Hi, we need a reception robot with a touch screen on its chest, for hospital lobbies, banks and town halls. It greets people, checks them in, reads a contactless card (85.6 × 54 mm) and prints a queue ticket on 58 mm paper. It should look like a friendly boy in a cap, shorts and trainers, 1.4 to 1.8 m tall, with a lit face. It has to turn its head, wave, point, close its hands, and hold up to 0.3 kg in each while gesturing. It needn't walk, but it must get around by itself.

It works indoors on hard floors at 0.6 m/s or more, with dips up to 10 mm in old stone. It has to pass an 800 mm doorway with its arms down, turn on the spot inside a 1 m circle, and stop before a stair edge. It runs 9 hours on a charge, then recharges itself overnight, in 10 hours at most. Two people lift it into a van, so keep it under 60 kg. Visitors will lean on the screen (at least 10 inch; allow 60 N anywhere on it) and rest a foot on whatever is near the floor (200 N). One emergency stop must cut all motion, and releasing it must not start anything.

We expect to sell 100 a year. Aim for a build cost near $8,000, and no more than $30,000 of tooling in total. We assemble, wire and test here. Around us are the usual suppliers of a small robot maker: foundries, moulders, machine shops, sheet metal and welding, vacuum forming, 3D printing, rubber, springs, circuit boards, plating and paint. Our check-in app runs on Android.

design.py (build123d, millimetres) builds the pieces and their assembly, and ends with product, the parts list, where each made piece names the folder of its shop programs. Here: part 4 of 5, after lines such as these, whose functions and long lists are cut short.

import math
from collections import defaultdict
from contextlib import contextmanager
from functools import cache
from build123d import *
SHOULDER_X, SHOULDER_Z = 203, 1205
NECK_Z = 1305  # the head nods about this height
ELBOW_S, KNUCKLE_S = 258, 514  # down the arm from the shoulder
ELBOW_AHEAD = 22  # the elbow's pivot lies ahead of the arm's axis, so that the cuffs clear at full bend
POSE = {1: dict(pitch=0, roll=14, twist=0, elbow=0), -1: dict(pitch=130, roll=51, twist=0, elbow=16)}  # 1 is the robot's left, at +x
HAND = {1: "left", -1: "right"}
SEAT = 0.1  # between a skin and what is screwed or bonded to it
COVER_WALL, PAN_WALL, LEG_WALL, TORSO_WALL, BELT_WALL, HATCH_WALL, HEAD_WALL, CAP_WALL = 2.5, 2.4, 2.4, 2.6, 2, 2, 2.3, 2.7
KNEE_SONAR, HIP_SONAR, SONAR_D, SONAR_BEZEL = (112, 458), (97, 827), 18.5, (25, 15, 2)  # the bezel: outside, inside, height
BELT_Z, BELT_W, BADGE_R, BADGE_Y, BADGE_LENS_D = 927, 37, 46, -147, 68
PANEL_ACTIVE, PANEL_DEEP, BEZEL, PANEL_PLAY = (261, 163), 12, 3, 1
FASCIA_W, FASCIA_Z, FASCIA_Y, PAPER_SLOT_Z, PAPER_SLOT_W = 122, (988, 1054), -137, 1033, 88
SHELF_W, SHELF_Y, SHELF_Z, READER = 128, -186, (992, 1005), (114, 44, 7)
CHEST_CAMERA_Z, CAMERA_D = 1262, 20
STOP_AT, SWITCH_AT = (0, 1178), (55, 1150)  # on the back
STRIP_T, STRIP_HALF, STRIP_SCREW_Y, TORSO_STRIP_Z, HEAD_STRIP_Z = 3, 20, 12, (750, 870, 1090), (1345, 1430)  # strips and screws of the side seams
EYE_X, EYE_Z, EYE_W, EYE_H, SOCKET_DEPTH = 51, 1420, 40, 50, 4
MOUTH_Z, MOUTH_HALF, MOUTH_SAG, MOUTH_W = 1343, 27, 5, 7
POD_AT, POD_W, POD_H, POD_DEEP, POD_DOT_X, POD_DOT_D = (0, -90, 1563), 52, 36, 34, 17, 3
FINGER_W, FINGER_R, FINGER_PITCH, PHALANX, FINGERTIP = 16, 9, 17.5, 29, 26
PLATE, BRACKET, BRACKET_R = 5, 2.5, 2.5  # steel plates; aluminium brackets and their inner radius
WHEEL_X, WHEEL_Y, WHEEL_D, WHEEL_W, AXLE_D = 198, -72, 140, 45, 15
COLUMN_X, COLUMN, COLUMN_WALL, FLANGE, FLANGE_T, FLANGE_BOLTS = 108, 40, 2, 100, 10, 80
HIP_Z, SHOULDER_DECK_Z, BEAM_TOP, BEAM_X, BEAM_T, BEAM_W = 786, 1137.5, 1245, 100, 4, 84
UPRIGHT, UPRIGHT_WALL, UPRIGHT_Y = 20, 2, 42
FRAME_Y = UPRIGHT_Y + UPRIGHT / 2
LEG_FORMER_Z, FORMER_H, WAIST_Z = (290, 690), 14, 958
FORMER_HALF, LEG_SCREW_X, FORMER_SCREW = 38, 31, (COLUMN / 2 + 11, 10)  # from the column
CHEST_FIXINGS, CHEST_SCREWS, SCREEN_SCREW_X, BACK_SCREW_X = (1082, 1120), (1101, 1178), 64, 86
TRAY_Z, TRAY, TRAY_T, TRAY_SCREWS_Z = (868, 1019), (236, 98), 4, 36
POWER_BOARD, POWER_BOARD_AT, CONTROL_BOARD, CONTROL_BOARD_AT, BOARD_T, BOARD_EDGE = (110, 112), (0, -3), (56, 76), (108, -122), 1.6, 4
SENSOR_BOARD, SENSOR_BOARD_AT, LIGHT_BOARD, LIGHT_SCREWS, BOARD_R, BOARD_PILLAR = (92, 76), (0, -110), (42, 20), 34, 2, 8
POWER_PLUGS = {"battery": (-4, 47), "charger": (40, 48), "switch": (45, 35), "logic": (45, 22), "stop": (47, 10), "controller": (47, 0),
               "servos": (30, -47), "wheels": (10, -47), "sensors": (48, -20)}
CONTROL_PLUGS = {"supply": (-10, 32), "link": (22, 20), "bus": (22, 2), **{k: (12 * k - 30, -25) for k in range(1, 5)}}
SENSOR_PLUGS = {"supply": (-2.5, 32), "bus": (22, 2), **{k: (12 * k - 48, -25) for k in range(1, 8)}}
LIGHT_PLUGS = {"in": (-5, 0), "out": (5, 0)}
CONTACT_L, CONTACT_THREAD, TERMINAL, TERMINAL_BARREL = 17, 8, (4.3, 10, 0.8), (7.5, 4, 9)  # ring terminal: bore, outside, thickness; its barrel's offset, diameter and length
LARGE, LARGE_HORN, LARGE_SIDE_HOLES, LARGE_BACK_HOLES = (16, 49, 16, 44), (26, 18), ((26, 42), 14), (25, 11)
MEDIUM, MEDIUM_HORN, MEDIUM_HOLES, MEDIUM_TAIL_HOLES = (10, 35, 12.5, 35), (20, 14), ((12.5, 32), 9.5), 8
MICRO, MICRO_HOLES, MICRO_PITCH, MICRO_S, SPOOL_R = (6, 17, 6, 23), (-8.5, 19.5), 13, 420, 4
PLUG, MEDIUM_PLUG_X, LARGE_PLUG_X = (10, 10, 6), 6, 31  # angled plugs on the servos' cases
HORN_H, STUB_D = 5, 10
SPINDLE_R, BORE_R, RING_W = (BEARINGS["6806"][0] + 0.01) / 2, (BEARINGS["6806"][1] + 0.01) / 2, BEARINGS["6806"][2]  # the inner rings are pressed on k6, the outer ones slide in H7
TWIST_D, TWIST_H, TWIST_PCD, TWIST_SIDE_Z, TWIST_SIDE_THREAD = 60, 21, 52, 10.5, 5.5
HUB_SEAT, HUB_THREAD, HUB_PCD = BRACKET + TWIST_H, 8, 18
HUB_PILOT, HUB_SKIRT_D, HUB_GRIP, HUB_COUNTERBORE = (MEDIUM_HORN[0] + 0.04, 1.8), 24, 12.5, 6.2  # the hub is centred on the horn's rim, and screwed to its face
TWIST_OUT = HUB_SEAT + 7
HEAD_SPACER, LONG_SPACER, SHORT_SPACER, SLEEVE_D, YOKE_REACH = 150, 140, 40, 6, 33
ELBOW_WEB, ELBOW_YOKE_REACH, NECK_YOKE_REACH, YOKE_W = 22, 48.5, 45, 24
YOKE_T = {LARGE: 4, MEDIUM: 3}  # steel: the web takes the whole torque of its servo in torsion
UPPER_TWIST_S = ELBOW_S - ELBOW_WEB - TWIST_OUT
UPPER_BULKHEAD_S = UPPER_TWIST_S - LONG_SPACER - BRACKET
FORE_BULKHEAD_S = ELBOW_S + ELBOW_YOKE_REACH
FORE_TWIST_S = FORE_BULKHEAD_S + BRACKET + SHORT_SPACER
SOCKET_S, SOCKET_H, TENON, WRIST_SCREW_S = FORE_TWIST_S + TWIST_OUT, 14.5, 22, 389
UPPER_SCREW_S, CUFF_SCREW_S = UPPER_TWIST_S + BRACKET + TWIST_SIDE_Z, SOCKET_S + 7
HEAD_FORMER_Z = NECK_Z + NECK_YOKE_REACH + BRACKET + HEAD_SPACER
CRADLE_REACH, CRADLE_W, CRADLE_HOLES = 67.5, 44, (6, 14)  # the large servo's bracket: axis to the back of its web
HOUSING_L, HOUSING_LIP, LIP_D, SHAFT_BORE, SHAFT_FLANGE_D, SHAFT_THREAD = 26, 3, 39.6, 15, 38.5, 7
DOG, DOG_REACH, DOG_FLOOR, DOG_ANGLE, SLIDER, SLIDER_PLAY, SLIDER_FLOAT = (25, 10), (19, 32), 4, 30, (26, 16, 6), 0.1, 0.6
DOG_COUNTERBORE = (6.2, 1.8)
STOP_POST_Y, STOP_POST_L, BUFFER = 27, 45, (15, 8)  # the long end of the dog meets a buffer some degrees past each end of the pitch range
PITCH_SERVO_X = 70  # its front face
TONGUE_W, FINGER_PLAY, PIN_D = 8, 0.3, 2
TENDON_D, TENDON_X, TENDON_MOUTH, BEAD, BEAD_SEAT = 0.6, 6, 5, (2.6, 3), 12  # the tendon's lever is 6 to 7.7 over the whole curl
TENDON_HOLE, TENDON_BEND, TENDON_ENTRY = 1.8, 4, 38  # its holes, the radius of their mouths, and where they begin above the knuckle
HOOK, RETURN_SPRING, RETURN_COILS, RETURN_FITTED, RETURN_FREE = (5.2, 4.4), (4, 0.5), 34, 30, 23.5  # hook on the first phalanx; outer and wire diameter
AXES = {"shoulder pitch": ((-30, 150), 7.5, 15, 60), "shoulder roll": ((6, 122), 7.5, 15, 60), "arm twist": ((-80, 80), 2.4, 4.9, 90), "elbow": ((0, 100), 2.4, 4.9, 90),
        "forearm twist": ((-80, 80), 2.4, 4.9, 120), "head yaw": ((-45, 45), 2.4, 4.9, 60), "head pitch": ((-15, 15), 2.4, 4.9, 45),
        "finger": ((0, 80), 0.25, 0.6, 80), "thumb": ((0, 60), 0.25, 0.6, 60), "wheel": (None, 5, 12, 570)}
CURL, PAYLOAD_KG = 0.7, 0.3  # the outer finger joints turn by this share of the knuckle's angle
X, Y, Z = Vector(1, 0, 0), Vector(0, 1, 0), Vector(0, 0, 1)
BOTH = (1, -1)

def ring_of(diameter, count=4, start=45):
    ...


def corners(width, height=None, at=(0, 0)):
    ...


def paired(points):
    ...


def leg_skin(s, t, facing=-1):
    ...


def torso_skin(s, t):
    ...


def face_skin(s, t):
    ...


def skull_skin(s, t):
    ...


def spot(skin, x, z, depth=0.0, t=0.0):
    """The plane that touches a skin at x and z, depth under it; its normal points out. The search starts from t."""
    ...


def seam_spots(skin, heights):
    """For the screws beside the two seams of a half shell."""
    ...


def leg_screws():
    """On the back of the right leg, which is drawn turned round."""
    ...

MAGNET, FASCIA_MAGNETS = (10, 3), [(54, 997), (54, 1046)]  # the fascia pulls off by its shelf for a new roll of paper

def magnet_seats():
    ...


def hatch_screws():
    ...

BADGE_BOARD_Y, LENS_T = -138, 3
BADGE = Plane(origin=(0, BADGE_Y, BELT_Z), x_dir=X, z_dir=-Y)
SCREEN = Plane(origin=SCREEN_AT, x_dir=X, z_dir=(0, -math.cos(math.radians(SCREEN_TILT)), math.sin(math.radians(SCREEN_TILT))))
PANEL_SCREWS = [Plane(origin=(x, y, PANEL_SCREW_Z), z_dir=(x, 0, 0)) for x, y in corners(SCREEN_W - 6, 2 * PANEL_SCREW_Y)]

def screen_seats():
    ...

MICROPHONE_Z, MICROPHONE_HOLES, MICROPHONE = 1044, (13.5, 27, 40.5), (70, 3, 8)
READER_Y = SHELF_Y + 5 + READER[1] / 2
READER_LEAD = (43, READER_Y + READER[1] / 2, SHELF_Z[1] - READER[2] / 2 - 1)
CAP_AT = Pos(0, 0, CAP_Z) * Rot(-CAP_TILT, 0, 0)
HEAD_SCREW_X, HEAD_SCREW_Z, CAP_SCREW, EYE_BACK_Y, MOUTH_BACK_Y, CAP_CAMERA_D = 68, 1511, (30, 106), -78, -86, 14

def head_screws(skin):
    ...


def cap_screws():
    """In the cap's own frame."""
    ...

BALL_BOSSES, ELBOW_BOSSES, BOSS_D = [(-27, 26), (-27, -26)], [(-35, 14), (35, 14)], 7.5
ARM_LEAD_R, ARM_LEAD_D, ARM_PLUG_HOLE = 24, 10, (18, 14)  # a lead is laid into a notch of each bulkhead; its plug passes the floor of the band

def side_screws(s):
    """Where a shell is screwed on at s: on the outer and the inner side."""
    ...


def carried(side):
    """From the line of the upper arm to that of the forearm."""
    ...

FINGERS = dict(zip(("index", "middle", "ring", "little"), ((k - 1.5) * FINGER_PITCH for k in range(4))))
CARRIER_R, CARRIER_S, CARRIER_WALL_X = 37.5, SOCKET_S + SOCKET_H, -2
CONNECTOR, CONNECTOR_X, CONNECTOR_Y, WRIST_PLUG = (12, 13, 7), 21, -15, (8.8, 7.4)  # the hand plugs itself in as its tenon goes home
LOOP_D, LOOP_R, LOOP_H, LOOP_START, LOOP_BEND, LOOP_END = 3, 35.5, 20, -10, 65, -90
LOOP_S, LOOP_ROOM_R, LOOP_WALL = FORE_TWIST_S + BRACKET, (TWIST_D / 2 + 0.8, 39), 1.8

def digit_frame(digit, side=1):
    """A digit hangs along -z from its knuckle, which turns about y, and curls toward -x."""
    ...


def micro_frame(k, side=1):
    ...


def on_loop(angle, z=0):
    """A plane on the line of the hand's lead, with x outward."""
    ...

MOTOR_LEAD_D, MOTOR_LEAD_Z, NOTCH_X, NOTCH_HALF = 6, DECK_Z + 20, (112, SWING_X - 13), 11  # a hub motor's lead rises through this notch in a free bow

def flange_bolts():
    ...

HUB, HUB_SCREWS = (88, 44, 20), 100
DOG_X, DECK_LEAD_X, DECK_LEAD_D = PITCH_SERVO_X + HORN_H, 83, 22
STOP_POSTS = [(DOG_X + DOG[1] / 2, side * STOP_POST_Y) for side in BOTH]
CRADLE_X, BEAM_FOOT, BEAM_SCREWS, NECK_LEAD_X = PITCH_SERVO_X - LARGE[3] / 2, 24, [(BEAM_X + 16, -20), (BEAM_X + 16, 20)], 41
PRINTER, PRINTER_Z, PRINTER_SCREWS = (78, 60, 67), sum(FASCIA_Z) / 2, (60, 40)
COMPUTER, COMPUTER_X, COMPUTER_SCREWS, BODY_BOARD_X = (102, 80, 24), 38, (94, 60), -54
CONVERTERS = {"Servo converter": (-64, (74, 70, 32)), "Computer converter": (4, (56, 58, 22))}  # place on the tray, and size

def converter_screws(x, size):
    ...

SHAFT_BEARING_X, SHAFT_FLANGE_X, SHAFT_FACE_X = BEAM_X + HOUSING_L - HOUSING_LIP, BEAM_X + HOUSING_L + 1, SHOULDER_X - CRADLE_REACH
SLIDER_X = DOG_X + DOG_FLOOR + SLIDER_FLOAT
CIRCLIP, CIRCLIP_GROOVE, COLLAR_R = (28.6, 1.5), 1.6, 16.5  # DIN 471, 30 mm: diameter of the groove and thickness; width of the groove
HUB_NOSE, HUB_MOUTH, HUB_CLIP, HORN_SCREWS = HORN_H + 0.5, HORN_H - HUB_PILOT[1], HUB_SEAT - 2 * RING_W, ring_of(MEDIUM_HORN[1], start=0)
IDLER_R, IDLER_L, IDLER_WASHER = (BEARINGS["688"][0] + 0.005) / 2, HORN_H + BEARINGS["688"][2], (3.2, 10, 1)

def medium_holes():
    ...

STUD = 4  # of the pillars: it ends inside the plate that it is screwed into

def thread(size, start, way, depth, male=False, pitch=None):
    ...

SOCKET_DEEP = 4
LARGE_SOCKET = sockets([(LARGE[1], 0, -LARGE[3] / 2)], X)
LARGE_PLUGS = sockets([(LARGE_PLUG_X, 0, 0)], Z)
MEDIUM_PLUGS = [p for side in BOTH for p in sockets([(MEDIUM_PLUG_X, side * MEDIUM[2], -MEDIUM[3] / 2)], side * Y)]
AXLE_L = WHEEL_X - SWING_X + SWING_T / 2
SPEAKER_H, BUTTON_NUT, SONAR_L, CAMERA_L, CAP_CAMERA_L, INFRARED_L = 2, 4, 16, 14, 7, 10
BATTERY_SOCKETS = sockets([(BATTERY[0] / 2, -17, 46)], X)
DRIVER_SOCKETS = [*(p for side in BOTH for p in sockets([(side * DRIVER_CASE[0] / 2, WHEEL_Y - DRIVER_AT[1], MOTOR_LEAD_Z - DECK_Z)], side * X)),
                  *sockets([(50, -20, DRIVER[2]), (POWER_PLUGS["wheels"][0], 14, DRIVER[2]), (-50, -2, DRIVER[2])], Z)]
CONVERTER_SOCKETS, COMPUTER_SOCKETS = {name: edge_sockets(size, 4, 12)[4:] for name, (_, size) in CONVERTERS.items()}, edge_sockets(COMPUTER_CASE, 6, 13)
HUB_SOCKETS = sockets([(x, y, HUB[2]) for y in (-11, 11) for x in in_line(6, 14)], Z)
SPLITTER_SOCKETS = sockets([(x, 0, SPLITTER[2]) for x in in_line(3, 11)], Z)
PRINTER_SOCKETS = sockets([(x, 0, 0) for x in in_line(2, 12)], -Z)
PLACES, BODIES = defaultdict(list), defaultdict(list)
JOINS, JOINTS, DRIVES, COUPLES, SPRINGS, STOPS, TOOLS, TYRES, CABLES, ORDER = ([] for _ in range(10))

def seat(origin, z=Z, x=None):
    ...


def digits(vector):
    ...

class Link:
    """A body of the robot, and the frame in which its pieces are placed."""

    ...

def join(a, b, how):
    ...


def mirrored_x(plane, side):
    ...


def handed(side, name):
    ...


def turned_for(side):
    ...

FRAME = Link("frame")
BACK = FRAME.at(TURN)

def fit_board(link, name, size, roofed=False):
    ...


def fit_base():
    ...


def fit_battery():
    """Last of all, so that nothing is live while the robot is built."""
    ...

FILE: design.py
def fit_leg(side):
    with FRAME.group(f"{HAND[side]} shin", -Y, 200):
        front = FRAME.put(handed(side, "leg front"))
        join(FRAME.drive_in("Knee sonar", [mirrored_x(spot(leg_skin, *KNEE_SONAR), side)])[0], front, "glue")
        for name in ("ankle former", "thigh former"):
            join(FRAME.put(handed(side, name), way=Y, travel=100), front, "glue")
    FRAME.drive_in("Tapping screw 3.5x16", [seat((side * (COLUMN_X + FORMER_SCREW[0]), FORMER_SCREW[1], z), side * X) for z in LEG_FORMER_Z], 55)
    FRAME.put(handed(side, "leg back"), way=Y, travel=120)
    FRAME.drive_in("Tapping screw 3.5x16", [mirrored_x(p.offset(2 * SEAT), -side) for p in leg_screws()])


def tray_on(link, z):
    return link.at(seat((0, -FRAME_Y, z), -Y, X))


def fit_frame():
    with FRAME.group("torso frame", Z, 80):
        plate = FRAME.put("Hip plate", Pos(0, 0, HIP_Z))
        uprights = [link.put("Upright", Pos(side * COLUMN_X, -UPRIGHT_Y, HIP_Z + PLATE)) for link in (FRAME, BACK) for side in BOTH]
        deck = FRAME.put("Shoulder deck", Pos(0, 0, SHOULDER_DECK_Z - PLATE))
        for upright in uprights:
            join(upright, plate, "weld")  # MIG fillets
            join(upright, deck, "weld")
    FRAME.screws("Cap screw M8x16, thread lock", flange_bolts(), HIP_Z + PLATE)
    for bushing in FRAME.screws("Cable bushing 30x5", paired([(COLUMN_X, 0)]), HIP_Z + PLATE):
        join(bushing, plate, "snap")
    for bushing in FRAME.screws("Cable bushing 22x5", paired([(DECK_LEAD_X, 0)]), SHOULDER_DECK_Z):
        join(bushing, deck, "snap")
    FRAME.put("Servo hub", Pos(0, 0, HIP_Z + PLATE))
    FRAME.screws("Button screw M4x8, thread lock", paired([(HUB_SCREWS / 2, 0)]), HIP_Z + PLATE + 2)
    tray_screws = corners(2 * COLUMN_X, 2 * TRAY_SCREWS_Z)
    front = tray_on(FRAME, TRAY_Z[1])
    with front.group("printer unit", Z, 90):
        front.put("Printer tray")
        front.put("Printer", Pos(0, PRINTER_Z - TRAY_Z[1], TRAY_T))
        front.screws("Button screw M3x8, thread lock", corners(*PRINTER_SCREWS, (0, PRINTER_Z - TRAY_Z[1])), 0, -1)
    lower, upper = (tray_on(BACK, z) for z in TRAY_Z)
    lower.put("Converter tray")
    upper.put("Computer tray")
    for link in (front, lower, upper):
        link.screws("Tapping screw 3.5x9.5", tray_screws, TRAY_T)
    for name, (x, size) in CONVERTERS.items():
        lower.put(name, Pos(x, 0, TRAY_T))
        lower.screws("Button screw M4x6, thread lock", converter_screws(x, size), TRAY_T + 2)
    upper.put("Computer", Pos(COMPUTER_X, 0, TRAY_T))
    upper.screws("Button screw M3x6, thread lock", corners(*COMPUTER_SCREWS, (COMPUTER_X, 0)), TRAY_T + 2)
    fit_board(upper.at(Pos(BODY_BOARD_X, 0, TRAY_T) * Rot(0, 0, 90)), "Control board", CONTROL_BOARD)
    for link in (FRAME, BACK):
        for name in ("Waist former", "Left chest block", "Right chest block"):
            link.put(name, way=-Y)
        link.drive_in("Tapping screw 3.5x13", [seat((side * COLUMN_X, -FRAME_Y - 6, z), -Y) for side in BOTH for z in (WAIST_Z, *CHEST_FIXINGS)], 70)


def fit_bearings(fixed, turning, spindle_name, first, last, spacer=None):
    """Two bearings are pressed onto a spindle against its collar, and a circlip keeps them there. Gives the spindle."""
    shaft = turning.put(spindle_name)
    for z in (last - RING_W, first):
        if spacer and z == first:
            fixed.put(spacer, Pos(0, 0, first + RING_W), -Z, 50)
        join(fixed.unit("Joint bearing outer ring", turning, "Joint bearing inner ring", Pos(0, 0, z), -Z, 50)[1], shaft, "press")
    join(turning.put("Circlip", Pos(0, 0, first - CIRCLIP[1]), -Z, 30), shaft, "snap")  # spread over the end, it springs into its groove
    return shaft


def fit_twist(link, out, name, kind, axis, on_plate=lambda plate: None, on_servo=lambda: None):
    """A servo on a plate, and a hub in two thin bearings, along z. The bearings carry the limb; the horn only turns it. out is the body that turns.
    The horn has no centre screw, and floats along its spline. The hub centres the housing on the servo before the four long screws are drawn up."""
    turning = link.at(body=out.body)
    with link.group(f"{name} drive", Z, 60):
        on_plate(link.put("Twist plate"))
        motor = link.unit("Medium servo", turning, "Medium servo horn", Location(), -Z, 30, Rot(0, 0, 45))
        link.screws("Button screw M2.5x6, thread lock", medium_holes(), BRACKET)
        on_servo()
    link.put("Twist housing", Pos(0, 0, BRACKET))
    with link.group(f"{name} hub", Z, 40):
        fit_bearings(link, turning, "Twist hub", HUB_CLIP, HUB_SEAT)
    turning.screws("Button screw M3x16, thread lock", HORN_SCREWS, HORN_H + HUB_GRIP, travel=40)
    link.put("Bearing retainer", Pos(0, 0, HUB_SEAT))
    link.screws("Button screw M4x35, thread lock", ring_of(TWIST_PCD), HUB_SEAT + BRACKET, travel=40)
    link.axis(name, kind, out, (0, 0, HORN_H), axis, motor)


def hub_screws(link):
    link.screws("Button screw M3x8, thread lock", ring_of(HUB_PCD), BRACKET)


def fit_yoke(servo, moving, name, yoke_name, yoke_at, way, size, horn_circle, extras=lambda: None):
    """Both links have the servo's frame. The yoke slides over the servo with its idler bearing and bush; a washer clamps the inner ring on that bush."""
    back = seat((0, 0, -size[3]), -Z)
    with moving.group(f"{name} yoke", way, 70):
        arm = moving.put(yoke_name, yoke_at)
        outer, inner = moving.copy("Idler bearing outer ring", back * Pos(0, 0, HORN_H)), servo.copy("Idler bearing inner ring", back * Pos(0, 0, HORN_H))
        moving.step([outer, inner], -Z, 20)
        join(outer, arm, "press")
        join(servo.put("Idler bush", back, travel=14), inner, "press")
        extras()
    moving.screws(f"Button screw M3x{2 * YOKE_T[size]}, thread lock", ring_of(horn_circle), HORN_H + YOKE_T[size], travel=10)
    servo.drive_in("Idler washer", [back * Pos(0, 0, IDLER_L)], 10)
    servo.drive_in("Button screw M3x16, thread lock", [back * Pos(0, 0, IDLER_L + IDLER_WASHER[2])], 20)


def fit_hinge_servo(link, moving, centre, way):
    """A medium servo in its saddle, its axis along x through centre."""
    at = seat(Vector(centre) + X * MEDIUM[3] / 2, X, Y)
    motor = link.unit("Medium servo", moving, "Medium servo horn", at, way, 60)
    link.at(at).screws("Button screw M2.5x6, thread lock", medium_holes(), BRACKET, travel=10)
    link.at(at).screws("Button screw M2.5x6, thread lock", medium_holes(), -MEDIUM[3] - BRACKET, -1, 10)
    return motor, link.at(at), moving.at(at), at.inverse()


def cradle_screws(servo):
    servo.drive_in("Button screw M3x6, thread lock", [seat((x, j * (LARGE[2] + BRACKET), k * LARGE_SIDE_HOLES[1] - LARGE[3] / 2), j * Y) for j in BOTH for x in LARGE_SIDE_HOLES[0] for k in BOTH], 10)


def arm_links(side):
    """Shoulder, upper arm, elbow, forearm and hand. Each has the shoulder of a straight arm as its origin."""
    pose, name = POSE[side], HAND[side]
    shoulder = Link(f"{name} shoulder", Pos(side * SHOULDER_X, 0, SHOULDER_Z) * Rot(-pose["pitch"], 0, 0))
    upper = shoulder.at(Rot(0, -side * pose["roll"], 0), f"{name} upper arm")
    elbow = upper.at(Rot(0, 0, side * pose["twist"]), f"{name} elbow")
    fore = elbow.at(Pos(0, -ELBOW_AHEAD, -ELBOW_S) * Rot(-pose["elbow"], 0, 0) * Pos(0, ELBOW_AHEAD, ELBOW_S) * carried(side), f"{name} forearm")
    return shoulder, upper, elbow, fore, fore.at(body=f"{name} hand")


def shaft_link(side):
    """The frame of the pitch shaft: its z points outward, and its y is the shoulder's."""
    return arm_links(side)[0].at(seat((-side * SHOULDER_X, 0, 0), side * X, -side * Z))


def dog_link(side):
    """The same, with x along the dog, whose long end points up in the middle of the pitch range."""
    lug = Vector(0, -math.cos(math.radians(DOG_ANGLE)), math.sin(math.radians(DOG_ANGLE)))
    return arm_links(side)[0].at(seat((-side * SHOULDER_X, 0, 0), side * X, lug))


def fit_pitch_servo(side):
    FRAME.put("Servo cradle", Pos(side * CRADLE_X, 0, SHOULDER_DECK_Z) * Rot(0, 0, 90))
    FRAME.screws("Button screw M4x8, thread lock", corners(2 * CRADLE_HOLES[1], 2 * CRADLE_HOLES[0], (side * CRADLE_X, 0)), SHOULDER_DECK_Z + BRACKET)
    case, dog = FRAME.at(seat((side * PITCH_SERVO_X, 0, SHOULDER_Z), side * X, -Z)), dog_link(side)
    motor = [case.copy("Pitch servo"), dog.copy("Pitch servo horn", Pos(0, 0, PITCH_SERVO_X))]
    FRAME.step(motor, Z, 60)
    cradle_screws(case)
    dog.put("Drive dog", Pos(0, 0, DOG_X))
    dog.screws("Button screw M3x6, thread lock", ring_of(LARGE_HORN[1]), DOG_X + DOG_FLOOR - DOG_COUNTERBORE[1])
    dog.put("Coupling slider", Pos(0, 0, SLIDER_X))  # greased
    return motor


def fit_shoulder(side, motor):
    name, pose = HAND[side], POSE[side]
    shoulder, upper = arm_links(side)[:2]
    fixed, shaft, dog = FRAME.at(seat((0, 0, SHOULDER_Z), side * X, Z)), shaft_link(side), dog_link(side)
    with fixed.group(f"{name} pitch bearing", Z, 70):
        axle = fit_bearings(fixed, dog, handed(side, "pitch shaft"), BEAM_X, SHAFT_BEARING_X, "Bearing spacer")
        fixed.put("Pitch housing", Pos(0, 0, BEAM_X))
        join(dog.put("Cable liner", way=-Z, travel=70), axle, "glue")
    fixed.screws("Cap screw M4x30, thread lock", ring_of(TWIST_PCD), BEAM_X + HOUSING_L, travel=40)
    FRAME.axis(f"{name} shoulder pitch", "shoulder pitch", shoulder, (side * SHOULDER_X, 0, SHOULDER_Z), -X, motor, pose["pitch"])
    shaft.put("Servo cradle", Pos(0, 0, SHAFT_FACE_X))
    shaft.screws("Button screw M4x8, thread lock", corners(2 * CRADLE_HOLES[0], 2 * CRADLE_HOLES[1]), SHAFT_FACE_X + BRACKET)
    at = seat((0, -LARGE[3] / 2, 0), -Y, -side * X)
    motor = shoulder.unit("Roll servo", upper, "Roll servo horn", at, side * X, 60)
    cradle_screws(shoulder.at(at))

    def stem():
        upper.put("Arm stem", Pos(0, 0, -UPPER_BULKHEAD_S), -Z)
        upper.screws("Button screw M3x10, thread lock", ring_of(LARGE_HORN[1]), YOKE_T[LARGE] - YOKE_REACH, travel=12)
    fit_yoke(shoulder.at(at), upper.at(at), f"{name} shoulder", "Shoulder yoke", at.inverse() * Pos(0, 0, -YOKE_REACH) * Rot(0, 0, -90), side * Y, LARGE, LARGE_HORN[1], stem)
    shoulder.axis(f"{name} shoulder roll", "shoulder roll", upper, (0, 0, 0), -side * Y, motor, pose["roll"])
    shoulder.put(handed(side, "shoulder back"), way=Y)
    shoulder.drive_in("Button screw M3x8, thread lock", [seat((-side * LARGE_BACK_HOLES[0], LARGE[3] / 2 + 4, k * LARGE_BACK_HOLES[1]), Y) for k in BOTH])
    shoulder.put(handed(side, "shoulder front"), way=-Y)
    shoulder.drive_in("Tapping screw 2.9x13", [seat((side * x, 5, z), Y) for x, z in BALL_BOSSES], 50)


def fit_cage(link, name, spacer, screw, band=None, band_at=None, notch=0):
    """A bulkhead at z = 0 with four spacers along +z. A lead passes it at the angle notch. The band under it sits on steel sleeves, which take the screws' pull."""
    with link.group(name, Z, 80):
        plate = link.at(Rot(0, 0, notch))
        bulkhead = plate.put("Bulkhead")
        if band:
            join(plate.screws("Cable bushing 10x2.5", [(ARM_LEAD_R, 0)], BRACKET)[0], bulkhead, "snap")
            link.put(band, band_at, -Z)
            link.screws("Sleeve 6x2.5", ring_of(TWIST_PCD), 0, -1)
        link.screws(spacer, ring_of(TWIST_PCD), BRACKET)
        link.screws("Button screw M4x12, nylon patch" if band else "Button screw M4x8, thread lock", ring_of(TWIST_PCD), -BRACKET * bool(band), -1)
    link.screws(screw, ring_of(LARGE_HORN[1]), BRACKET)


def down_arm(s, tail=-Y):
    return seat((0, 0, -s), -Z, tail)


def fit_arm(side):
    name, pose = HAND[side], POSE[side]
    _, upper, elbow, fore, hand = arm_links(side)
    top = down_arm(UPPER_BULKHEAD_S)
    fit_cage(upper.at(top), f"{name} upper arm frame", "Spacer M4x140", "Button screw M3x8, thread lock", "Shoulder band", top.inverse() * turned_for(side), side * 90)
    twist = upper.at(down_arm(UPPER_TWIST_S, Y))

    def splitter():
        back = twist.at(seat((MEDIUM_HOLES[0][0], 0, -MEDIUM[3]), -Z, X))
        back.put("Bus splitter", travel=20)
        back.screws("Button screw M2.5x6, thread lock", [(0, k * MEDIUM_HOLES[1]) for k in BOTH], 2)
    fit_twist(twist, elbow, f"{name} arm twist", "arm twist", -side * Z, on_servo=splitter)
    shell = upper.put("Upper arm shell", turned_for(side), -Z, 190)
    join(shell, upper.put(handed(side, "elbow band"), way=-Z), "glue")
    upper.drive_in("Button screw M3x10, nylon patch", [mirrored_x(p, side) for p in side_screws(UPPER_SCREW_S)])
    saddle = elbow.at(seat((0, 0, ELBOW_WEB - ELBOW_S), -Z, -X))
    saddle.put("Elbow saddle")
    hub_screws(saddle)
    pivot = (0, -ELBOW_AHEAD, -ELBOW_S)
    motor, servo, moving, local = fit_hinge_servo(elbow, fore.at(carried(side).inverse()), pivot, -Y)
    fit_yoke(servo, moving, f"{name} elbow", handed(side, "elbow yoke"), local * carried(side) * Pos(0, 0, -FORE_BULKHEAD_S), -Y, MEDIUM, MEDIUM_HORN[1])
    elbow.axis(f"{name} elbow", "elbow", fore, pivot, -X, motor, pose["elbow"])
    ball = elbow.at(Pos(0, 0, -ELBOW_S))
    ball.put(handed(side, "elbow back"), way=Y)
    ball.drive_in("Button screw M2.5x8, thread lock", [seat((k * MEDIUM_TAIL_HOLES, MEDIUM[1] - ELBOW_AHEAD + 4, 0), Y) for k in BOTH], 45)
    ball.put(handed(side, "elbow front"), way=-Y)
    ball.drive_in("Tapping screw 2.9x13", [seat((x, 5, z), Y) for x, z in ELBOW_BOSSES], 50)
    top = down_arm(FORE_BULKHEAD_S)
    fit_cage(fore.at(top), f"{name} forearm frame", "Spacer M4x40", "Button screw M3x6, thread lock", "Forearm band", top.inverse() * turned_for(side), 180)
    wrist = fore.at(down_arm(FORE_TWIST_S))
    fit_twist(wrist, hand, f"{name} forearm twist", "forearm twist", -side * Z, lambda plate: join(wrist.put("Lead ring", way=-Z, travel=50), plate, "glue"))
    socket = hand.at(seat((0, 0, -SOCKET_S), -Z, X))
    cup = socket.put("Wrist socket")
    hub_screws(socket)
    join(socket.put("Wrist plug", Pos(side * CONNECTOR_X, -CONNECTOR_Y, LOOP_WALL), travel=20), cup, "glue")  # bedded in silicone, so that it finds its socket
    with hand.group(f"{name} cuff", -Z, 110):
        shell = hand.put(handed(side, "forearm shell"))
        join(hand.put("Cuff plate", turned_for(side), side * X, 20), shell, "glue")
    hand.drive_in("Tapping screw 2.9x13", side_screws(CUFF_SCREW_S))
    with hand.group(f"{name} hand unit", -Z, 150):
        fit_hand(side, hand)
    hand.drive_in("Tapping screw 2.9x16", [seat((0, TENON / 2 + 4, -WRIST_SCREW_S), Y)], 50)


def fit_hand(side, hand):
    palm = hand.put(handed(side, "palm"))
    join(hand.put("Wrist connector", Pos(side * CONNECTOR_X, CONNECTOR_Y, -CARRIER_S - CONNECTOR[2]), travel=20), palm, "glue")
    TOOLS.append({"on": palm, "at": digits(hand.point((-side * 12, 0, 12 - KNUCKLE_S))), "payload_kg": PAYLOAD_KG})
    for k, digit in enumerate(("thumb", *FINGERS)):
        name, thumb = f"{HAND[side]} {digit}", digit == "thumb"
        case = hand.at(micro_frame(k, side).location)
        spool = case.at(body=f"{name} spool")
        motor = case.unit("Micro servo", spool, "Micro servo shaft", Location(), Z, 30)
        case.screws("Tapping screw 2.2x6.5", [(x, 0) for x in MICRO_HOLES], 2, travel=12)
        join(spool.put("Tendon spool", Pos(0, 0, 7.5), travel=12), motor[1], "press")
        spool.screws("Cap screw M2x6, thread lock", [(0, 0)], 13.5, travel=12)
        knuckle = hand.at(digit_frame(digit, side).location)
        spring = knuckle.put("Finger spring", Pos(HOOK[0], 0, HOOK[1]), -Z, 40)
        names = [name, *(f"{name} {part}" for part in (("tip",) if thumb else ("middle", "tip")))]
        links = [knuckle.at(Pos(0, 0, -i * PHALANX), body) for i, body in enumerate(names)]
        with knuckle.group(f"{name} unit", -Z, 30):
            pieces = [links[0].put("Finger segment")]
            for above, link in zip(links, links[1:]):
                pieces.append(link.put("Fingertip" if link is links[-1] else "Finger segment", way=-Z, travel=25))
                join(above.put("Pin 2x16", seat((0, -FINGER_W / 2, -PHALANX), Y), Y, 20), pieces[-2], "press")
            links[-1].put("Tendon bead", Pos(-TENDON_X, 0, -BEAD_SEAT - BEAD[1]), -Z, 20)
        if thumb:
            join(knuckle.put("Pin 2x16", seat((0, -FINGER_W / 2, 0), Y), -side * Y, 20), palm, "press")
        kind = "thumb" if thumb else "finger"
        knuckle.axis(name, kind, links[0], (0, 0, 0), Y, motor)
        for above, link in zip(links, links[1:]):
            above.hinge(link.body, link, (0, 0, -PHALANX), Y, [CURL * v for v in AXES[kind][0]])
            # One tendon pulls all joints of a digit. Spring and cords are graded so that they close together, the knuckle first
            COUPLES.append({"follows": link.body, "drive": name, "ratio": CURL, "cable": True})
            lead(1.5, "black rubber", (above, (HOOK[0], 0, HOOK[1] - 2)), (link, (HOOK[0], 0, HOOK[1])))  # polyurethane cord, 0.7 N/mm and stretched to 3.2 N, that straightens the joint
        case.hinge(spool.body, spool, (0, 0, 9), Z)
        COUPLES.append({"follows": spool.body, "drive": name, "ratio": round(TENDON_ARM * (1 + CURL * (len(links) - 1)) / WINDING_R, 2), "cable": True})
        SPRINGS.append({"copy": spring, "from": [hand.body, digits(knuckle.point((HOOK[0], 0, HOOK[1] + RETURN_FITTED)))], "to": [name, digits(knuckle.point((HOOK[0], 0, HOOK[1])))]})
        mouth = FINGER_R + FINGER_PLAY
        way = [(knuckle, (-TENDON_X, 0, TENDON_ENTRY + 1)), (knuckle, (-TENDON_X, 0, mouth)), *((link, (-TENDON_X, 0, z)) for link in links for z in (-TENDON_MOUTH, mouth - PHALANX))]
        rim = side * WINDING_R * (1 if k < 3 else -1)
        # braided UHMWPE cord, 400 N, which slides on nylon without cutting it
        lead(TENDON_D, "white plastic", (spool, (0, rim, 10.5)), (case, (-14, rim, 10.5)), *way[:-1], (links[-1], (-TENDON_X, 0, -BEAD_SEAT - BEAD[1])))
    join(hand.put("Pin 2x70", seat((0, -35, -KNUCKLE_S), Y), Y, 75), palm, "press")


WINDING_R = SPOOL_R + TENDON_D / 2
TENDON_ARM, CABLE_BEND = 7.2, 3.3  # the tendon's mean lever at a joint, and the radius of a cable's bends in diameters
NECK, HEAD_LINK = Link("neck"), Link("head")


def fit_light_board(link, at, screws_on_top):
    board = link.at(at)
    up = 1 if screws_on_top else -1
    board.put("Light board", way=up * Z, travel=20)
    board.screws("Tapping screw 2.2x6.5", paired([(LIGHT_SCREWS / 2, 0)]), BOARD_T * screws_on_top, up, 12)


def fit_head():
    neck, head = NECK, HEAD_LINK
    fit_twist(FRAME.at(seat((0, 0, BEAM_TOP), Z, Y)), neck, "head yaw", "head yaw", Z)
    saddle = neck.at(Pos(0, 0, BEAM_TOP + TWIST_OUT))
    saddle.put("Neck saddle")
    hub_screws(saddle)
    motor, servo, moving, local = fit_hinge_servo(neck, head, (0, 0, NECK_Z), -Y)
    top = NECK_Z + NECK_YOKE_REACH
    fit_yoke(servo, moving, "neck", "Neck yoke", local * seat((0, 0, top), -Z, X), Y, MEDIUM, MEDIUM_HORN[1])
    neck.axis("head pitch", "head pitch", head, (0, 0, NECK_Z), X, motor)
    neck.put("Neck sleeve", Pos(0, 0, NECK_Z), travel=90)
    neck.drive_in("Button screw M2.5x8, thread lock", [seat((k * MEDIUM_TAIL_HOLES, MEDIUM[1] + 4, NECK_Z), Y) for k in BOTH])
    fit_cage(head.at(Pos(0, 0, top)), "head frame", "Spacer M4x150", "Button screw M3x6, thread lock")
    head.put("Head former")
    head.screws("Button screw M4x12, nylon patch", ring_of(TWIST_PCD), HEAD_FORMER_Z + 4)
    with head.group("face unit", -Y, 140):
        face = head.put("Face shell")
        for side in BOTH:
            join(head.put("Head seam strip", turned_for(side), Y, 40), face, "glue")
        for name, x, z, y in (("Left eye", EYE_X, EYE_Z, EYE_BACK_Y), ("Right eye", -EYE_X, EYE_Z, EYE_BACK_Y), ("Mouth", 0, MOUTH_Z + 3, MOUTH_BACK_Y)):
            join(head.put(name, way=Y, travel=40), face, "glue")
            fit_light_board(head, seat((x, y + BOARD_T, z), -Y, X), False)
    head.put("Skull", way=Y, travel=140)
    head.drive_in("Tapping screw 2.9x13", [p.offset(SEAT) for p in head_screws(face_skin) + head_screws(skull_skin)])
    head.drive_in("Tapping screw 2.9x9.5", [p.offset(1.5 * SEAT) for p in seam_spots(skull_skin, HEAD_STRIP_Z)])
    cap = head.at(CAP_AT)
    with cap.group("cap unit", Z, 130):
        dome = cap.put("Cap")
        join(cap.put("Visor", travel=130), dome, "glue")
        pod = head.put("Camera pod", way=-Y, travel=70)
        join(pod, dome, "glue")
        join(head.drive_in("Cap camera", [seat(Vector(POD_AT) - Y * (POD_DEEP - 1), -Y)])[0], pod, "glue")
    cap.drive_in("Tapping screw 2.9x13", cap_screws())

def close_torso():
    with FRAME.group("chest unit", -Y, 160):
        chest = FRAME.put("Torso front")
        for side in BOTH:
            join(FRAME.put("Torso seam strip", turned_for(side), Y, 40), chest, "glue")
        keepers = FRAME.drive_in("Magnet", [p.offset(-MAGNET[1]) for p in magnet_seats()])
        for keeper in keepers:
            join(keeper, chest, "glue")
        for sensor in FRAME.drive_in("Hip sonar", [spot(torso_skin, x, z) for x, z in paired([HIP_SONAR])]) + FRAME.drive_in("Chest camera", [spot(torso_skin, 0, CHEST_CAMERA_Z)]):
            join(sensor, chest, "glue")
    with FRAME.group("fascia unit", -Y, 40):
        fascia = FRAME.put("Printer fascia")
        join(FRAME.put("Card reader", Pos(0, READER_Y, SHELF_Z[1] - READER[2]), travel=12), fascia, "glue")
        join(FRAME.put("Microphones", Pos(0, FASCIA_Y + 5, MICROPHONE_Z), Y, 20), fascia, "glue")
        for p, keeper in zip(magnet_seats(), keepers):
            magnet = FRAME.put("Magnet", p, -p.z_dir, 20)
            join(magnet, fascia, "glue")
            join(magnet, keeper, "magnet")
    FRAME.put("Screen housing", SCREEN, -Y)
    FRAME.drive_in("Tapping screw 3.5x22", screen_seats(), 70)
    FRAME.unit("Panel frame", FRAME, "Panel", SCREEN, SCREEN.z_dir, 30)
    FRAME.at(SCREEN.location).drive_in("Button screw M3x12, nylon patch", PANEL_SCREWS, 20)
    with BACK.group("back unit", -Y, 160):
        back = BACK.put("Torso back")
        for name, nut, at in (("Stop button", "Panel nut M22", STOP_AT), ("Main switch", "Panel nut M19", SWITCH_AT)):
            BACK.drive_in(name, [spot(torso_skin, *at)], 50)
            behind = spot(torso_skin, *at, TORSO_WALL + 0.3)
            BACK.drive_in(nut, [seat(behind.origin, -behind.z_dir)], 40)
    BACK.drive_in("Tapping screw 3.5x16", [spot(torso_skin, side * BACK_SCREW_X, CHEST_SCREWS[1]) for side in BOTH])
    BACK.drive_in("Tapping screw 2.9x9.5", seam_spots(torso_skin, TORSO_STRIP_Z), 14)
    BACK.put("Hatch", way=-Y)
    BACK.drive_in("Tapping screw 3.5x16", hatch_screws())
    join(FRAME.put("Belt front", way=-Y, travel=150), chest, "glue")
    join(BACK.put("Belt back", way=-Y, travel=150), back, "glue")
    badge = FRAME.put("Badge", way=-Y)
    join(badge, chest, "glue")
    fit_light_board(FRAME, seat((0, BADGE_BOARD_Y, BELT_Z), -Y, X), True)
    join(FRAME.put("Badge lens", BADGE.offset(-LENS_T), -Y, 20), badge, "glue")


def lead(diameter, finish, *corners_, radii=None):
    """A cable along corners (link, point), which are rounded to their radii, or to a little over three diameters."""
    points, radii = [link.point(p) for link, p in corners_], radii or [CABLE_BEND * diameter] * len(corners_)
    ways = [(b - a).normalized() for a, b in zip(points, points[1:])]
    route = [(corners_[0][0], points[0], ways[0])]
    for (link, _), p, a, b, radius in zip(corners_[1:], points[1:], ways, ways[1:], radii):
        turn = math.radians(a.get_angle(b))
        if turn < 0.05:
            route.append((link, p, a))
            continue
        inward, start, steps = (b - a * a.dot(b)).normalized(), p - a * radius * math.tan(turn / 2), math.ceil(turn / 0.55)
        for t in (turn * k / steps for k in range(steps + 1)):
            route.append((link, start + (a * math.sin(t) + inward * (1 - math.cos(t))) * radius, a * math.cos(t) + inward * math.sin(t)))
    route.append((corners_[-1][0], points[-1], ways[-1]))
    CABLES.append({"d": diameter, "finish": finish, "through": [[link.body, digits(p), digits(way)] for link, p, way in route]})


def lay_out():
    fit_base()
    for side in BOTH:
        fit_leg(side)
    fit_frame()
    FRAME.screws("Pillar M4x45", paired(STOP_POSTS), SHOULDER_DECK_Z)
    FRAME.screws("Buffer", paired(STOP_POSTS), SHOULDER_DECK_Z + STOP_POST_L)
    pitch = {side: fit_pitch_servo(side) for side in BOTH}
    beam = FRAME.put("Shoulder beam", seat((0, 0, BEAM_TOP), -Z, X), travel=120)
    for bushing in FRAME.screws("Cable bushing 16x4", paired([(NECK_LEAD_X, 0)]), BEAM_TOP):
        join(bushing, beam, "snap")
    FRAME.screws("Button screw M5x10, thread lock", paired(BEAM_SCREWS), SHOULDER_DECK_Z + BEAM_T)
    for side in BOTH:
        fit_shoulder(side, pitch[side])
        fit_arm(side)
    fit_head()
    close_torso()
    fit_battery()
    wire_up()

# ================================================================ cables
# Rails
#   24 V battery, 30 Ah, with a 60 A protection board, on 6 mm2 and an XT60; the dock charges it with 5 A through the contacts, a 7 A fuse and two diodes:
#     8 hours with the drives shed.
#   24 V logic, 2 A, on its own 5 A fuse from the battery, through the main switch: base control board and sensor board (0.1 A each), relay coils, computer converter.
#   24 V drive, 40 A fuse, through two 40 A relays in series; a third switches the resistor that charges the drives. The stop button cuts all three coils,
#     and only the controller brings them in again. 26 A with every drive at rated torque; 43 A for the seconds of the wheels' peak, and the fuse holds 44:
#     wheel driver on 4 mm2 and an XT60 (2 x 6 A rated, 2 x 14.4 A peak, brakes 2 x 0.3 A), servo hub on the same (5 A in a gesture, 13.3 at rated torque).
#   12 V 6 A, computer converter: computer with screen and USB (1.5 A), printer (2 A), body control board (0.3 A).
#   12 V 30 A, servo converter, 27.5 A if all stall: eight medium servos (1.4 A each at rated torque, 2.7 at stall), ten micro servos (0.2 and 0.59).
#   5 V 0.5 A on each control board and on the sensor board: sensors and light boards.
#   Mean draw 70 W: computer and screen 18, boards 8.4, relays 2, wheel driver 2, servos at rest 6, converters 3, gestures 18 (120 for 15 % of the time),
#     driving 6 and released brakes 2.2 (both for 15 %), 4 in hand. Nine tenths of 720 Wh last 9.3 hours.
# Drives, inputs and their cables
#   Hub motors, their encoders and brakes: wheel driver, by one cable each; the driver takes RS-485 from the base control board and passes it
#     to the sensor board. Springs apply the brakes at rest and whenever the drive rail is off; a resistor across that rail then lets the arms sink slowly.
#   Servos, each with driver and encoder: RS-485 from the body control board, through the hub, which adds one rail to each four-core lead.
#     24 V: a lead to each pitch servo, and one through each pitch shaft to the roll servo.  12 V: one to head yaw and head pitch, and a trunk of 2 x 1 mm2
#     through each pitch shaft to the splitter in the upper arm (5.2 A rated, 11 at stall, on 15 A plugs). From there one lead goes to the arm twist (2.7 A), and
#     one of 2 x 0.75 mm2 (8.4 A at stall, on 8.5 A plugs) to elbow, forearm, wrist plug and fingers in turn.
#   Toe and knee sonars: ports of the base control board.  Hip sonars, badge light, and mouth and eye lights in a chain: ports of the body one.
#   Heel sonars, drop sensors and dock receiver: ports of the sensor board. Its lead from the power board also carries the voltages of battery,
#     dock, stop button and drive rail, and the lines that switch the relays.
#   Lidar, cameras, microphones, card reader, printer, screen, speakers and both control boards: sockets of the computer.
#   Stop button and main switch: power board.  Power runs up the left column, data up the right one.

POWER, SUPPLY, SIGNAL = "red rubber", "black rubber", "grey rubber"
BOW_RISE, BOW_SPAN, BOW_R, BOW_FOOT_R = 55, 44, 21, 14  # the elbow's lead: its bow in the upper arm, and its bend into the servo's plug


def placed(name, number=1):
    """The link that carries a copy, with that copy's frame."""
    return Link(next(body for body, names in BODIES.items() if f"{name}-{number}" in names), PLACES[name][number - 1])


def outlet(link, point, way):
    return link.at(seat(point, way))


def inlets(link, planes):
    return [link.at(p.offset(-SOCKET_DEEP).location) for p in planes]


def board_plugs(link, plugs, way=Z):
    return {name: outlet(link, (*p, BOARD_T * (way.Z > 0)), way) for name, p in plugs.items()}


def servo_plug(link, plane, way):
    """Where a cable leaves an angled plug, along way in the servo's frame."""
    reach = PLUG[2] if abs(way.dot(plane.z_dir)) else PLUG[0]
    return outlet(link, plane.origin + plane.z_dir * PLUG[2] / 2 + way * reach / 2, way)


def rear_of(name, number, length):
    return outlet(placed(name, number), (0, 0, -length), -Z)


def via(link, *points, side=1):
    return [(link, (side * x, y, z)) for x, y, z in points]


def wire(diameter, finish, start, end, runs, bends=()):
    """From one socket to another; it leaves each straight, by its run."""
    lead(diameter, finish, *via(start, (0, 0, 0), (0, 0, runs[0])), *bends, *via(end, (0, 0, runs[1]), (0, 0, 0)))


def elbow_bow(side, start, end):
    """From the splitter in a high, free bow, which takes the arm's twist, and down in front of the bearing housing to the elbow's servo."""
    upper, elbow = arm_links(side)[1:3]
    crown, foot = ((upper.frame.inverse() * link.frame * Pos(0, 0, run)).position for link, run in ((start, BOW_RISE), (end, BOW_FOOT_R + SEAT)))
    lead(4, SUPPLY, (start, (0, 0, 0)), *via(upper, crown, crown - Y * BOW_SPAN), *via(elbow, (foot.X, foot.Y, -UPPER_TWIST_S), foot), (end, (0, 0, 0)),
         radii=(BOW_R, BOW_R, BOW_R, BOW_FOOT_R))


def wrist_loop(side, start):
    """From the forearm's servo through the ring's clip, round the hairpin, and through the socket's clip to the plug."""
    fore, hand = arm_links(side)[3:]
    run = lambda link, storey, *angles: via(link, *(on_loop(a, -LOOP_S - storey * LOOP_H).origin for a in angles), side=side)
    sweep = lambda a, b, steps: [a + (b - a) * k / steps for k in range(steps + 1)]
    plug = Vector(CONNECTOR_X, CONNECTOR_Y - WRIST_PLUG[1] / 2, -LOOP_S - 2 * LOOP_H)
    lead(LOOP_D, SUPPLY, (start, (0, 0, 0)), *run(fore, -1, LOOP_START), *run(fore, 0, *sweep(LOOP_START, LOOP_BEND, 3)),
         *run(hand, 1, *sweep(LOOP_BEND, LOOP_END, 7)), *run(hand, 2, LOOP_END), *via(hand, plug - Y * 10, plug, side=side))


def wire_up():
    power, (base, body) = board_plugs(placed("Power board"), POWER_PLUGS), (board_plugs(placed("Control board", k), CONTROL_PLUGS) for k in (1, 2))
    left_eye, right_eye, mouth, badge = (board_plugs(placed("Light board", k), LIGHT_PLUGS, -Z) for k in range(1, 5))
    driver, hub, computer, printer = (inlets(placed(name), planes) for name, planes in (("Wheel driver", DRIVER_SOCKETS), ("Servo hub", HUB_SOCKETS), ("Computer", COMPUTER_SOCKETS), ("Printer", PRINTER_SOCKETS)))
    sensors = board_plugs(placed("Sensor board"), SENSOR_PLUGS)
    twelve_volts, logic_volts = (inlets(placed(name), planes) for name, planes in CONVERTER_SOCKETS.items())
    yaw, nod = placed("Medium servo", 7), placed("Medium servo", 8)
    wire(6, POWER, inlets(placed("Battery"), BATTERY_SOCKETS)[0], power["battery"], (25, 44), via(FRAME, (181, 47, 124)))  # battery
    wire(2.5, POWER, outlet(placed("Ring terminal", 1), (TERMINAL_BARREL[0], 0, TERMINAL_BARREL[2]), Z), power["charger"].at(Pos(-2, 0, 0)), (20, 28),
         via(FRAME, (3, 58, 55), (3, 58, 108), (20, 56, 109)))  # dock, plus
    wire(2.5, SUPPLY, outlet(placed("Ring terminal", 2), (TERMINAL_BARREL[0], 0, TERMINAL_BARREL[2]), Z), power["charger"].at(Pos(2, 0, 0)), (20, 34),
         via(FRAME, (-2, 60, 55), (-2, 60, 100), (10, 60, 116)))  # dock, minus
    wire(6, POWER, power["wheels"], driver[3], (33, 25))  # wheel driver
    for number, side in enumerate(BOTH, 1):
        stator = placed("Hub motor stator", number)
        wire(MOTOR_LEAD_D, SUPPLY, outlet(stator, (0, 0, AXLE_L), Z), driver[number - 1], (14, 39), via(FRAME, (121, WHEEL_Y, 101), side=side))  # hub motors
    wire(3, POWER, power["controller"], base["supply"], (11, 22), via(FRAME, (65, -36, 101)))  # base control board
    wire(3, SIGNAL, base["bus"], driver[2], (30, 20))  # bus to the wheel driver
    wire(3, SIGNAL, driver[4], sensors["bus"], (21, 17), via(FRAME, (-86, -108, 92), (-85, -112, 46)))  # sensor board
    wire(4, POWER, power["sensors"], sensors["supply"], (37, 17), via(FRAME, (-35, -75, 131), (-75, -98, 119), (-94, -110, 53), (-57, -98, 42)))
    wire(3, SIGNAL, rear_of("Drop sensor", 1, INFRARED_L), sensors[3], (12, 19), via(FRAME, (120, -327, 58), (92, -300, 52), (55, -240, 50), (25, -180, 40)))  # drop sensors
    wire(3, SIGNAL, rear_of("Drop sensor", 3, INFRARED_L), sensors[5], (12, 19), via(FRAME, (120, -327, 58), (92, -300, 52), (55, -240, 50), (25, -180, 40), side=-1))
    wire(3, SIGNAL, rear_of("Drop sensor", 2, INFRARED_L), sensors[2], (12, 19), via(FRAME, (135, 237, 55), (103, 226, 53), (80, 120, 50), (36, -60, 40)))
    wire(3, SIGNAL, rear_of("Drop sensor", 4, INFRARED_L), sensors[6], (12, 12), via(FRAME, (135, 237, 55), (103, 226, 53), (80, 120, 50), (36, -60, 47), side=-1))
    wire(3, SIGNAL, rear_of("Rim sonar", 3, SONAR_L), sensors[1], (9, 19), via(FRAME, (108, 232, 60), (95, 120, 50), (60, -110, 40)))  # heel sonars
    wire(3, SIGNAL, rear_of("Rim sonar", 4, SONAR_L), sensors[7], (9, 12), via(FRAME, (-108, 232, 60), (-95, 120, 50), (-60, -110, 47)))
    wire(3, SIGNAL, rear_of("Dock receiver", 1, INFRARED_L), sensors[4], (16, 14), via(FRAME, (-12, 100, 45), (-14, -80, 45)))  # dock receiver
    wire(3, SIGNAL, rear_of("Rim sonar", 1, SONAR_L), base[1], (15, 30), via(FRAME, (40, -255, 59), (41, -256, 100), (62, -172, 103), (70, -148, 112)))  # sonars
    wire(3, SIGNAL, rear_of("Rim sonar", 2, SONAR_L), base[2], (12, 40),
         via(FRAME, (-40, -260, 52), (-40, -258, 84), (-36, -165, 82), (50, -161, 84), (52, -160, 118), (72, -141, 123)))
    wire(3, SIGNAL, rear_of("Knee sonar", 1, SONAR_L), base[3], (25, 38), via(FRAME, (104, -42, 215), (111, -56, 164), (112, -66, 118)))
    wire(3, SIGNAL, rear_of("Knee sonar", 2, SONAR_L), base[4], (17, 45),
         via(FRAME, (-117, -48, 230), (-91, -86, 165), (-18, -103, 137), (20, -112, 130), (66, -125, 128)))
    wire(6, POWER, power["servos"], hub[11], (37, 31), via(FRAME, (74, -7, 113), (107, -8, 114), (103, -9, 802), (88, -10, 812)))  # up the left column: drive rail
    wire(5, POWER, power["logic"], logic_volts[0], (19, 30), via(FRAME, (78, 2, 109), (105, 6, 114), (110, 9, 808), (48, 28, 916)))  # logic rail
    wire(4, SUPPLY, power["stop"], outlet(placed("Stop button"), (0, -10.5, -26), -Y), (38, 24),
         via(FRAME, (101, -5, 117), (102, -4, 830), (80, 10, 1060), (20, 40, 1105)))  # stop button
    wire(4, SUPPLY, power["switch"], outlet(placed("Main switch"), (0, -9, -21), -Y), (42, 20),
         via(FRAME, (75, 5, 118), (101, 4, 115), (101, 5, 827), (66, 5, 1040), (-30, 45, 1117)))  # main switch
    wire(3, SIGNAL, base["link"], computer[5], (19, 15),
         via(FRAME, (78, -98, 109), (5, -45, 111), (-46, -30, 110), (-76, -12, 111), (-103, -4, 122), (-120, 0, 823), (-89, 34, 930)))  # up the right column: base control board
    wire(4, SIGNAL, outlet(placed("Lidar"), (0, 0, 0), -Z), computer[4], (47, 22),
         via(FRAME, (-45, -133, 108), (-62, -23, 119), (-75, 0, 113), (-107, 9, 119), (-110, -10, 874), (-51, 26, 958)))  # lidar
    wire(3, SUPPLY, outlet(placed("Speaker", 1), (-18, 0, -20), -X), computer[2], (10, 15),
         via(FRAME, (35, -168, 101), (-18, -114, 120), (-53, -77, 124), (-78, -15, 121), (-95, 2, 116), (-98, 5, 815), (-43, 39, 936)))  # speakers
    wire(3, SUPPLY, outlet(placed("Speaker", 2), (18, 0, -20), X), computer[3], (20, 30),
         via(FRAME, (-55, -165, 110), (-52, -30, 125), (-66, 7, 108), (-114, 7, 107), (-114, 7, 830), (-50, 25, 950)))
    wire(5, POWER, hub[10], twelve_volts[3], (122, 38))  # converters
    wire(6, POWER, hub[9], twelve_volts[1], (136, 50))
    wire(4, POWER, logic_volts[3], computer[0], (30, 30))  # computer
    wire(3, POWER, logic_volts[1], body["supply"], (30, 28), via(FRAME, (40, 88, 950), (80, 92, 985)))  # body control board
    wire(4, POWER, logic_volts[2], printer[1], (41, 32), via(FRAME, (-3, -16, 941)))  # printer
    wire(3, SIGNAL, body["link"], computer[1], (40, 22), via(FRAME, (10, 104, 990), (-15, 90, 957)))  # body control board
    wire(3, SIGNAL, body["bus"], hub[8], (37, 107), via(FRAME, (44, 96, 959), (27, 60, 948), (14, 38, 950)))  # servo bus
    wire(3, SIGNAL, rear_of("Hip sonar", 1, SONAR_L), body[1], (20, 24), via(FRAME, (70, -40, 880), (40, 40, 960), (29, 86, 962)))  # sonars
    wire(3, SIGNAL, rear_of("Hip sonar", 2, SONAR_L), body[2], (23, 35), via(FRAME, (-59, -41, 880), (17, 30, 952), (19, 84, 965)))
    wire(4, SIGNAL, badge["in"], body[3], (40, 28), via(FRAME, (10, 0, 965), (10, 84, 964), (12, 92, 1000)))  # badge
    wire(4, SIGNAL, body[4], mouth["in"], (22, 30),
         via(FRAME, (32, 78, 1150), (41, 30, 1230), (44, 2, 1232), (43, 0, 1275)) + via(HEAD_LINK, (37, -12, 1325), (25, -36, 1346)))  # mouth and eyes
    wire(4, SIGNAL, mouth["out"], left_eye["in"], (18, 22))
    wire(4, SIGNAL, left_eye["out"], right_eye["in"], (20, 20))
    wire(5, SIGNAL, outlet(placed("Panel frame"), (0, -6, -PANEL_DEEP), -Z), computer[6], (45, 45), via(FRAME, (0, -50, 1108)))  # screen
    wire(3, SIGNAL, rear_of("Chest camera", 1, CAMERA_L), computer[7], (8, 40), via(FRAME, (-6, -58, 1215), (-16, -66, 1110)))  # cameras
    wire(3, SIGNAL, rear_of("Cap camera", 1, CAP_CAMERA_L), computer[8], (55, 60),
         via(HEAD_LINK, (-5, -48, 1480), (-28, -32, 1350), (-37, -10, 1320)) + via(FRAME, (-41, 0, 1275), (-41, 0, 1230), (-38, 66, 1215)))
    wire(3, SIGNAL, printer[0], computer[9], (40, 32), via(FRAME, (-40, 20, 1088)))  # printer
    wire(2.5, SIGNAL, outlet(placed("Microphones"), (-MICROPHONE[0] / 2, MICROPHONE[1] / 2, 0), -X), computer[10], (9, 26),
         via(FRAME, (-43, -105, 1044), (-43, -62, 1080)))  # microphones
    wire(3, SIGNAL, outlet(FRAME, READER_LEAD, Y), computer[11], (40, 20), via(FRAME, (64, -60, 1015), (55, -20, 1030), (-66, 30, 1076)))  # card reader
    wire(3, SUPPLY, hub[2], servo_plug(yaw, MEDIUM_PLUGS[0], -Z), (200, 40), via(FRAME, (-8, 0, 1120)))  # head yaw
    wire(3, SUPPLY, servo_plug(yaw, MEDIUM_PLUGS[1], -Y), servo_plug(nod, MEDIUM_PLUGS[1], -X), (18, 34),
         via(FRAME, (38, -3, 1262)) + via(NECK, (30, -26, 1276)))  # head pitch
    for number, side in enumerate(BOTH, 1):
        shoulder, upper, elbow, fore, hand = arm_links(side)
        pitch, roll, (twist, bend, wrist) = placed("Pitch servo", number), placed("Roll servo", number), (placed("Medium servo", 3 * number - k) for k in (2, 1, 0))
        near, far = MEDIUM_PLUGS[::side]
        fingers = [placed("Micro servo", 5 * number - k) for k in (4, 3, 2, 1, 0)]
        micro = lambda k, x: outlet(fingers[k], (x, 0, 7 - MICRO[3]), -Z)
        wire(4, SUPPLY, hub[{1: 5, -1: 0}[side]], servo_plug(pitch, LARGE_PLUGS[0], X), (135, 5), via(FRAME, (79, -6, 1126), side=side))  # shoulder pitch
        onward, trunk, branch = inlets(placed("Bus splitter", number), SPLITTER_SOCKETS)
        wire(3, SUPPLY, branch, servo_plug(twist, near, -Z), (16, 36))  # arm twist
        elbow_bow(side, onward, servo_plug(bend, MEDIUM_PLUGS[0], -X))  # elbow
        wire(4, SUPPLY, servo_plug(bend, MEDIUM_PLUGS[1], X), servo_plug(wrist, near, -X), (33, 10),
             via(fore, (0, 23, -300), (-1, 23, -326), side=side))  # elbow to forearm twist
        connector = placed("Wrist connector", number)
        wrist_loop(side, servo_plug(wrist, far, -side * Y))  # to the hand
        wire(2, SUPPLY, outlet(connector, (2, 1, 0), -Z), micro(2, 10), (6, 9))
        if side > 0:
            wire(4, SUPPLY, hub[4], inlets(roll, LARGE_SOCKET)[0], (104, 7),
                 via(FRAME, (72, -2, 1111), (83, 3, 1148), (85, 10, 1174), side=side) + via(shoulder, (-115, 17, -12), (-111, 0, -1), (-75, -3, 0), side=side))  # shoulder roll
            wire(4.4, SUPPLY, hub[3], trunk, (119, 40),
                 via(FRAME, (72, 4, 1109), (82, 7, 1142), (88, 19, 1179), side=side)
                 + via(shoulder, (-113, 23, -12), (-118, 0, 4), (-62, 0, 4), (-55, 25, -13), (-23, 27, -18), side=side) + via(upper, (-23, 0, -34), (-ARM_LEAD_R, 0, -80), side=side))  # splitter
        else:
            wire(4, SUPPLY, hub[1], inlets(roll, LARGE_SOCKET)[0], (150, 6),
                 via(FRAME, (77, -1, 1127), (81, -1, 1139), (82, -11, 1170), side=side) + via(shoulder, (-115, 22, -10), (-111, -1, 2), (-69, 3, 2), side=side))  # shoulder roll
            wire(4.4, SUPPLY, hub[6], trunk, (114, 40),
                 via(FRAME, (81, -8, 1115), (86, -6, 1145), (89, -26, 1159), side=side)
                 + via(shoulder, (-108, 28, -17), (-119, -6, -1), (-60, 0, -2), (-57, 25, -11), (-20, 26, -21), side=side) + via(upper, (-24, 0, -36), (-ARM_LEAD_R, 0, -80), side=side))  # splitter
        for k in range(4):
            for x, finish in ((-5, POWER), (-3.5, SUPPLY), (-2, SIGNAL), (-0.5, SIGNAL)):
                wire(1.2, finish, micro(k, x + 6 * (k % 2)), micro(k + 1, x + 6 * (k % 2)), (5, 5))


# ================================================================ the list of pieces

WHITE, GREY, BLACK, COPPER = "white paint", "#6f7271 paint", "black paint", "#b5734c paint"
HUB_MOTOR, CASTER = "brushless hub motor 5.5 inch, 24 V 150 W, 5 N m, with encoder, spring-applied brake of 6 N m and tyre", "swivel caster 50 mm, polyurethane wheel, 40 kg"
LARGE_SERVO = "metal-geared bus servo 24 V, 300:1, 7.5 N m rated, 15 N m at stall, magnetic encoder, disc horn"
MEDIUM_SERVO = "steel-geared bus servo 12 V, 345:1, 2.4 N m rated, 4.9 N m at stall, 12-bit magnetic encoder"
MICRO_SERVO = "metal-geared micro bus servo 12 V, 0.15 N m rated, 0.44 N m at stall, 360 degree magnetic encoder, splined shaft"
TOUCH_PANEL = "open-frame touch display 12.1 inch, 1280 x 800, 12 V 7 W"


def made(folder, material, finish):
    return {"folder": folder, "material": material, "finish": finish}


def bought(name, finish, material, grams, threads=None):
    return {"bought": name, "finish": finish, "material": material, "grams": grams, **({"threads": threads} if threads else {})}


def spacer_threads(length):
    return [thread(4, (0, 0, 0), Z, 12), thread(4, (0, 0, length), -Z, 12)]


def pillar_threads(size, length, stud=STUD):
    return [thread(size, (0, 0, 0), -Z, stud, True), thread(size, (0, 0, length), -Z, min(12, length - 1.5))]


def copies(name, piece):
    return [at * piece for at in PLACES[name]]


PIECES = {
    "Base cover": made("base_cover", "ABS", GREY),
    "Heel cover": made("heel_cover", "ABS", GREY),
    "Left leg front": made("left_leg_front", "ABS", GREY),
    "Right leg front": made("right_leg_front", "ABS", GREY),
    "Left leg back": made("left_leg_back", "ABS", GREY),
    "Right leg back": made("right_leg_back", "ABS", GREY),
    "Base rim": made("base_rim", "ABS", "black plastic"),
    "Torso front": made("torso_front", "ABS", WHITE),
    "Torso back": made("torso_back", "ABS", WHITE),
    "Hatch": made("hatch", "ABS", WHITE),
    "Face shell": made("face_shell", "ABS", WHITE),
    "Skull": made("skull", "ABS", WHITE),
    "Belt front": made("front_belt_half", "ABS", BLACK),
    "Belt back": made("belt_half", "ABS", BLACK),
    "Cap": made("cap", "ABS", BLACK),
    "Lidar turret": made("lidar_turret", "PA12", GREY),
    "Screen housing": made("screen_housing", "PA12", WHITE),
    "Printer fascia": made("printer_fascia", "PA12", WHITE),
    "Neck sleeve": made("neck_sleeve", "PA12", WHITE),
    "Left shoulder front": made("left_shoulder_front", "PA12", WHITE),
    "Left shoulder back": made("left_shoulder_back", "PA12", WHITE),
    "Right shoulder front": made("right_shoulder_front", "PA12", WHITE),
    "Right shoulder back": made("right_shoulder_back", "PA12", WHITE),
    "Left elbow front": made("left_elbow_front", "PA12", WHITE),
    "Left elbow back": made("left_elbow_back", "PA12", WHITE),
    "Right elbow front": made("right_elbow_front", "PA12", WHITE),
    "Right elbow back": made("right_elbow_back", "PA12", WHITE),
    "Left palm": made("left_palm", "PA12", WHITE),
    "Right palm": made("right_palm", "PA12", WHITE),
    "Upper arm shell": made("upper_arm_shell", "ABS", WHITE),
    "Left forearm shell": made("left_forearm_shell", "ABS", WHITE),
    "Right forearm shell": made("right_forearm_shell", "ABS", WHITE),
    "Shoulder band": made("shoulder_band", "ABS", COPPER),
    "Forearm band": made("forearm_band", "rubber CR", "#b5734c plastic"),
    "Left ankle former": made("left_ankle_former", "PETG", "light grey plastic"),
    "Right ankle former": made("right_ankle_former", "PETG", "light grey plastic"),
    "Left thigh former": made("left_thigh_former", "PETG", "light grey plastic"),
    "Right thigh former": made("right_thigh_former", "PETG", "light grey plastic"),
    "Left chest block": made("left_chest_block", "PETG", "light grey plastic"),
    "Right chest block": made("right_chest_block", "PETG", "light grey plastic"),
    "Left heel rib": made("left_heel_rib", "PETG", "light grey plastic"),
    "Right heel rib": made("right_heel_rib", "PETG", "light grey plastic"),
    "Finger segment": made("finger_segment", "PA12", "white plastic"),
    "Fingertip": made("fingertip", "PA12", "white plastic"),
    "Badge": made("badge", "PA12", BLACK),
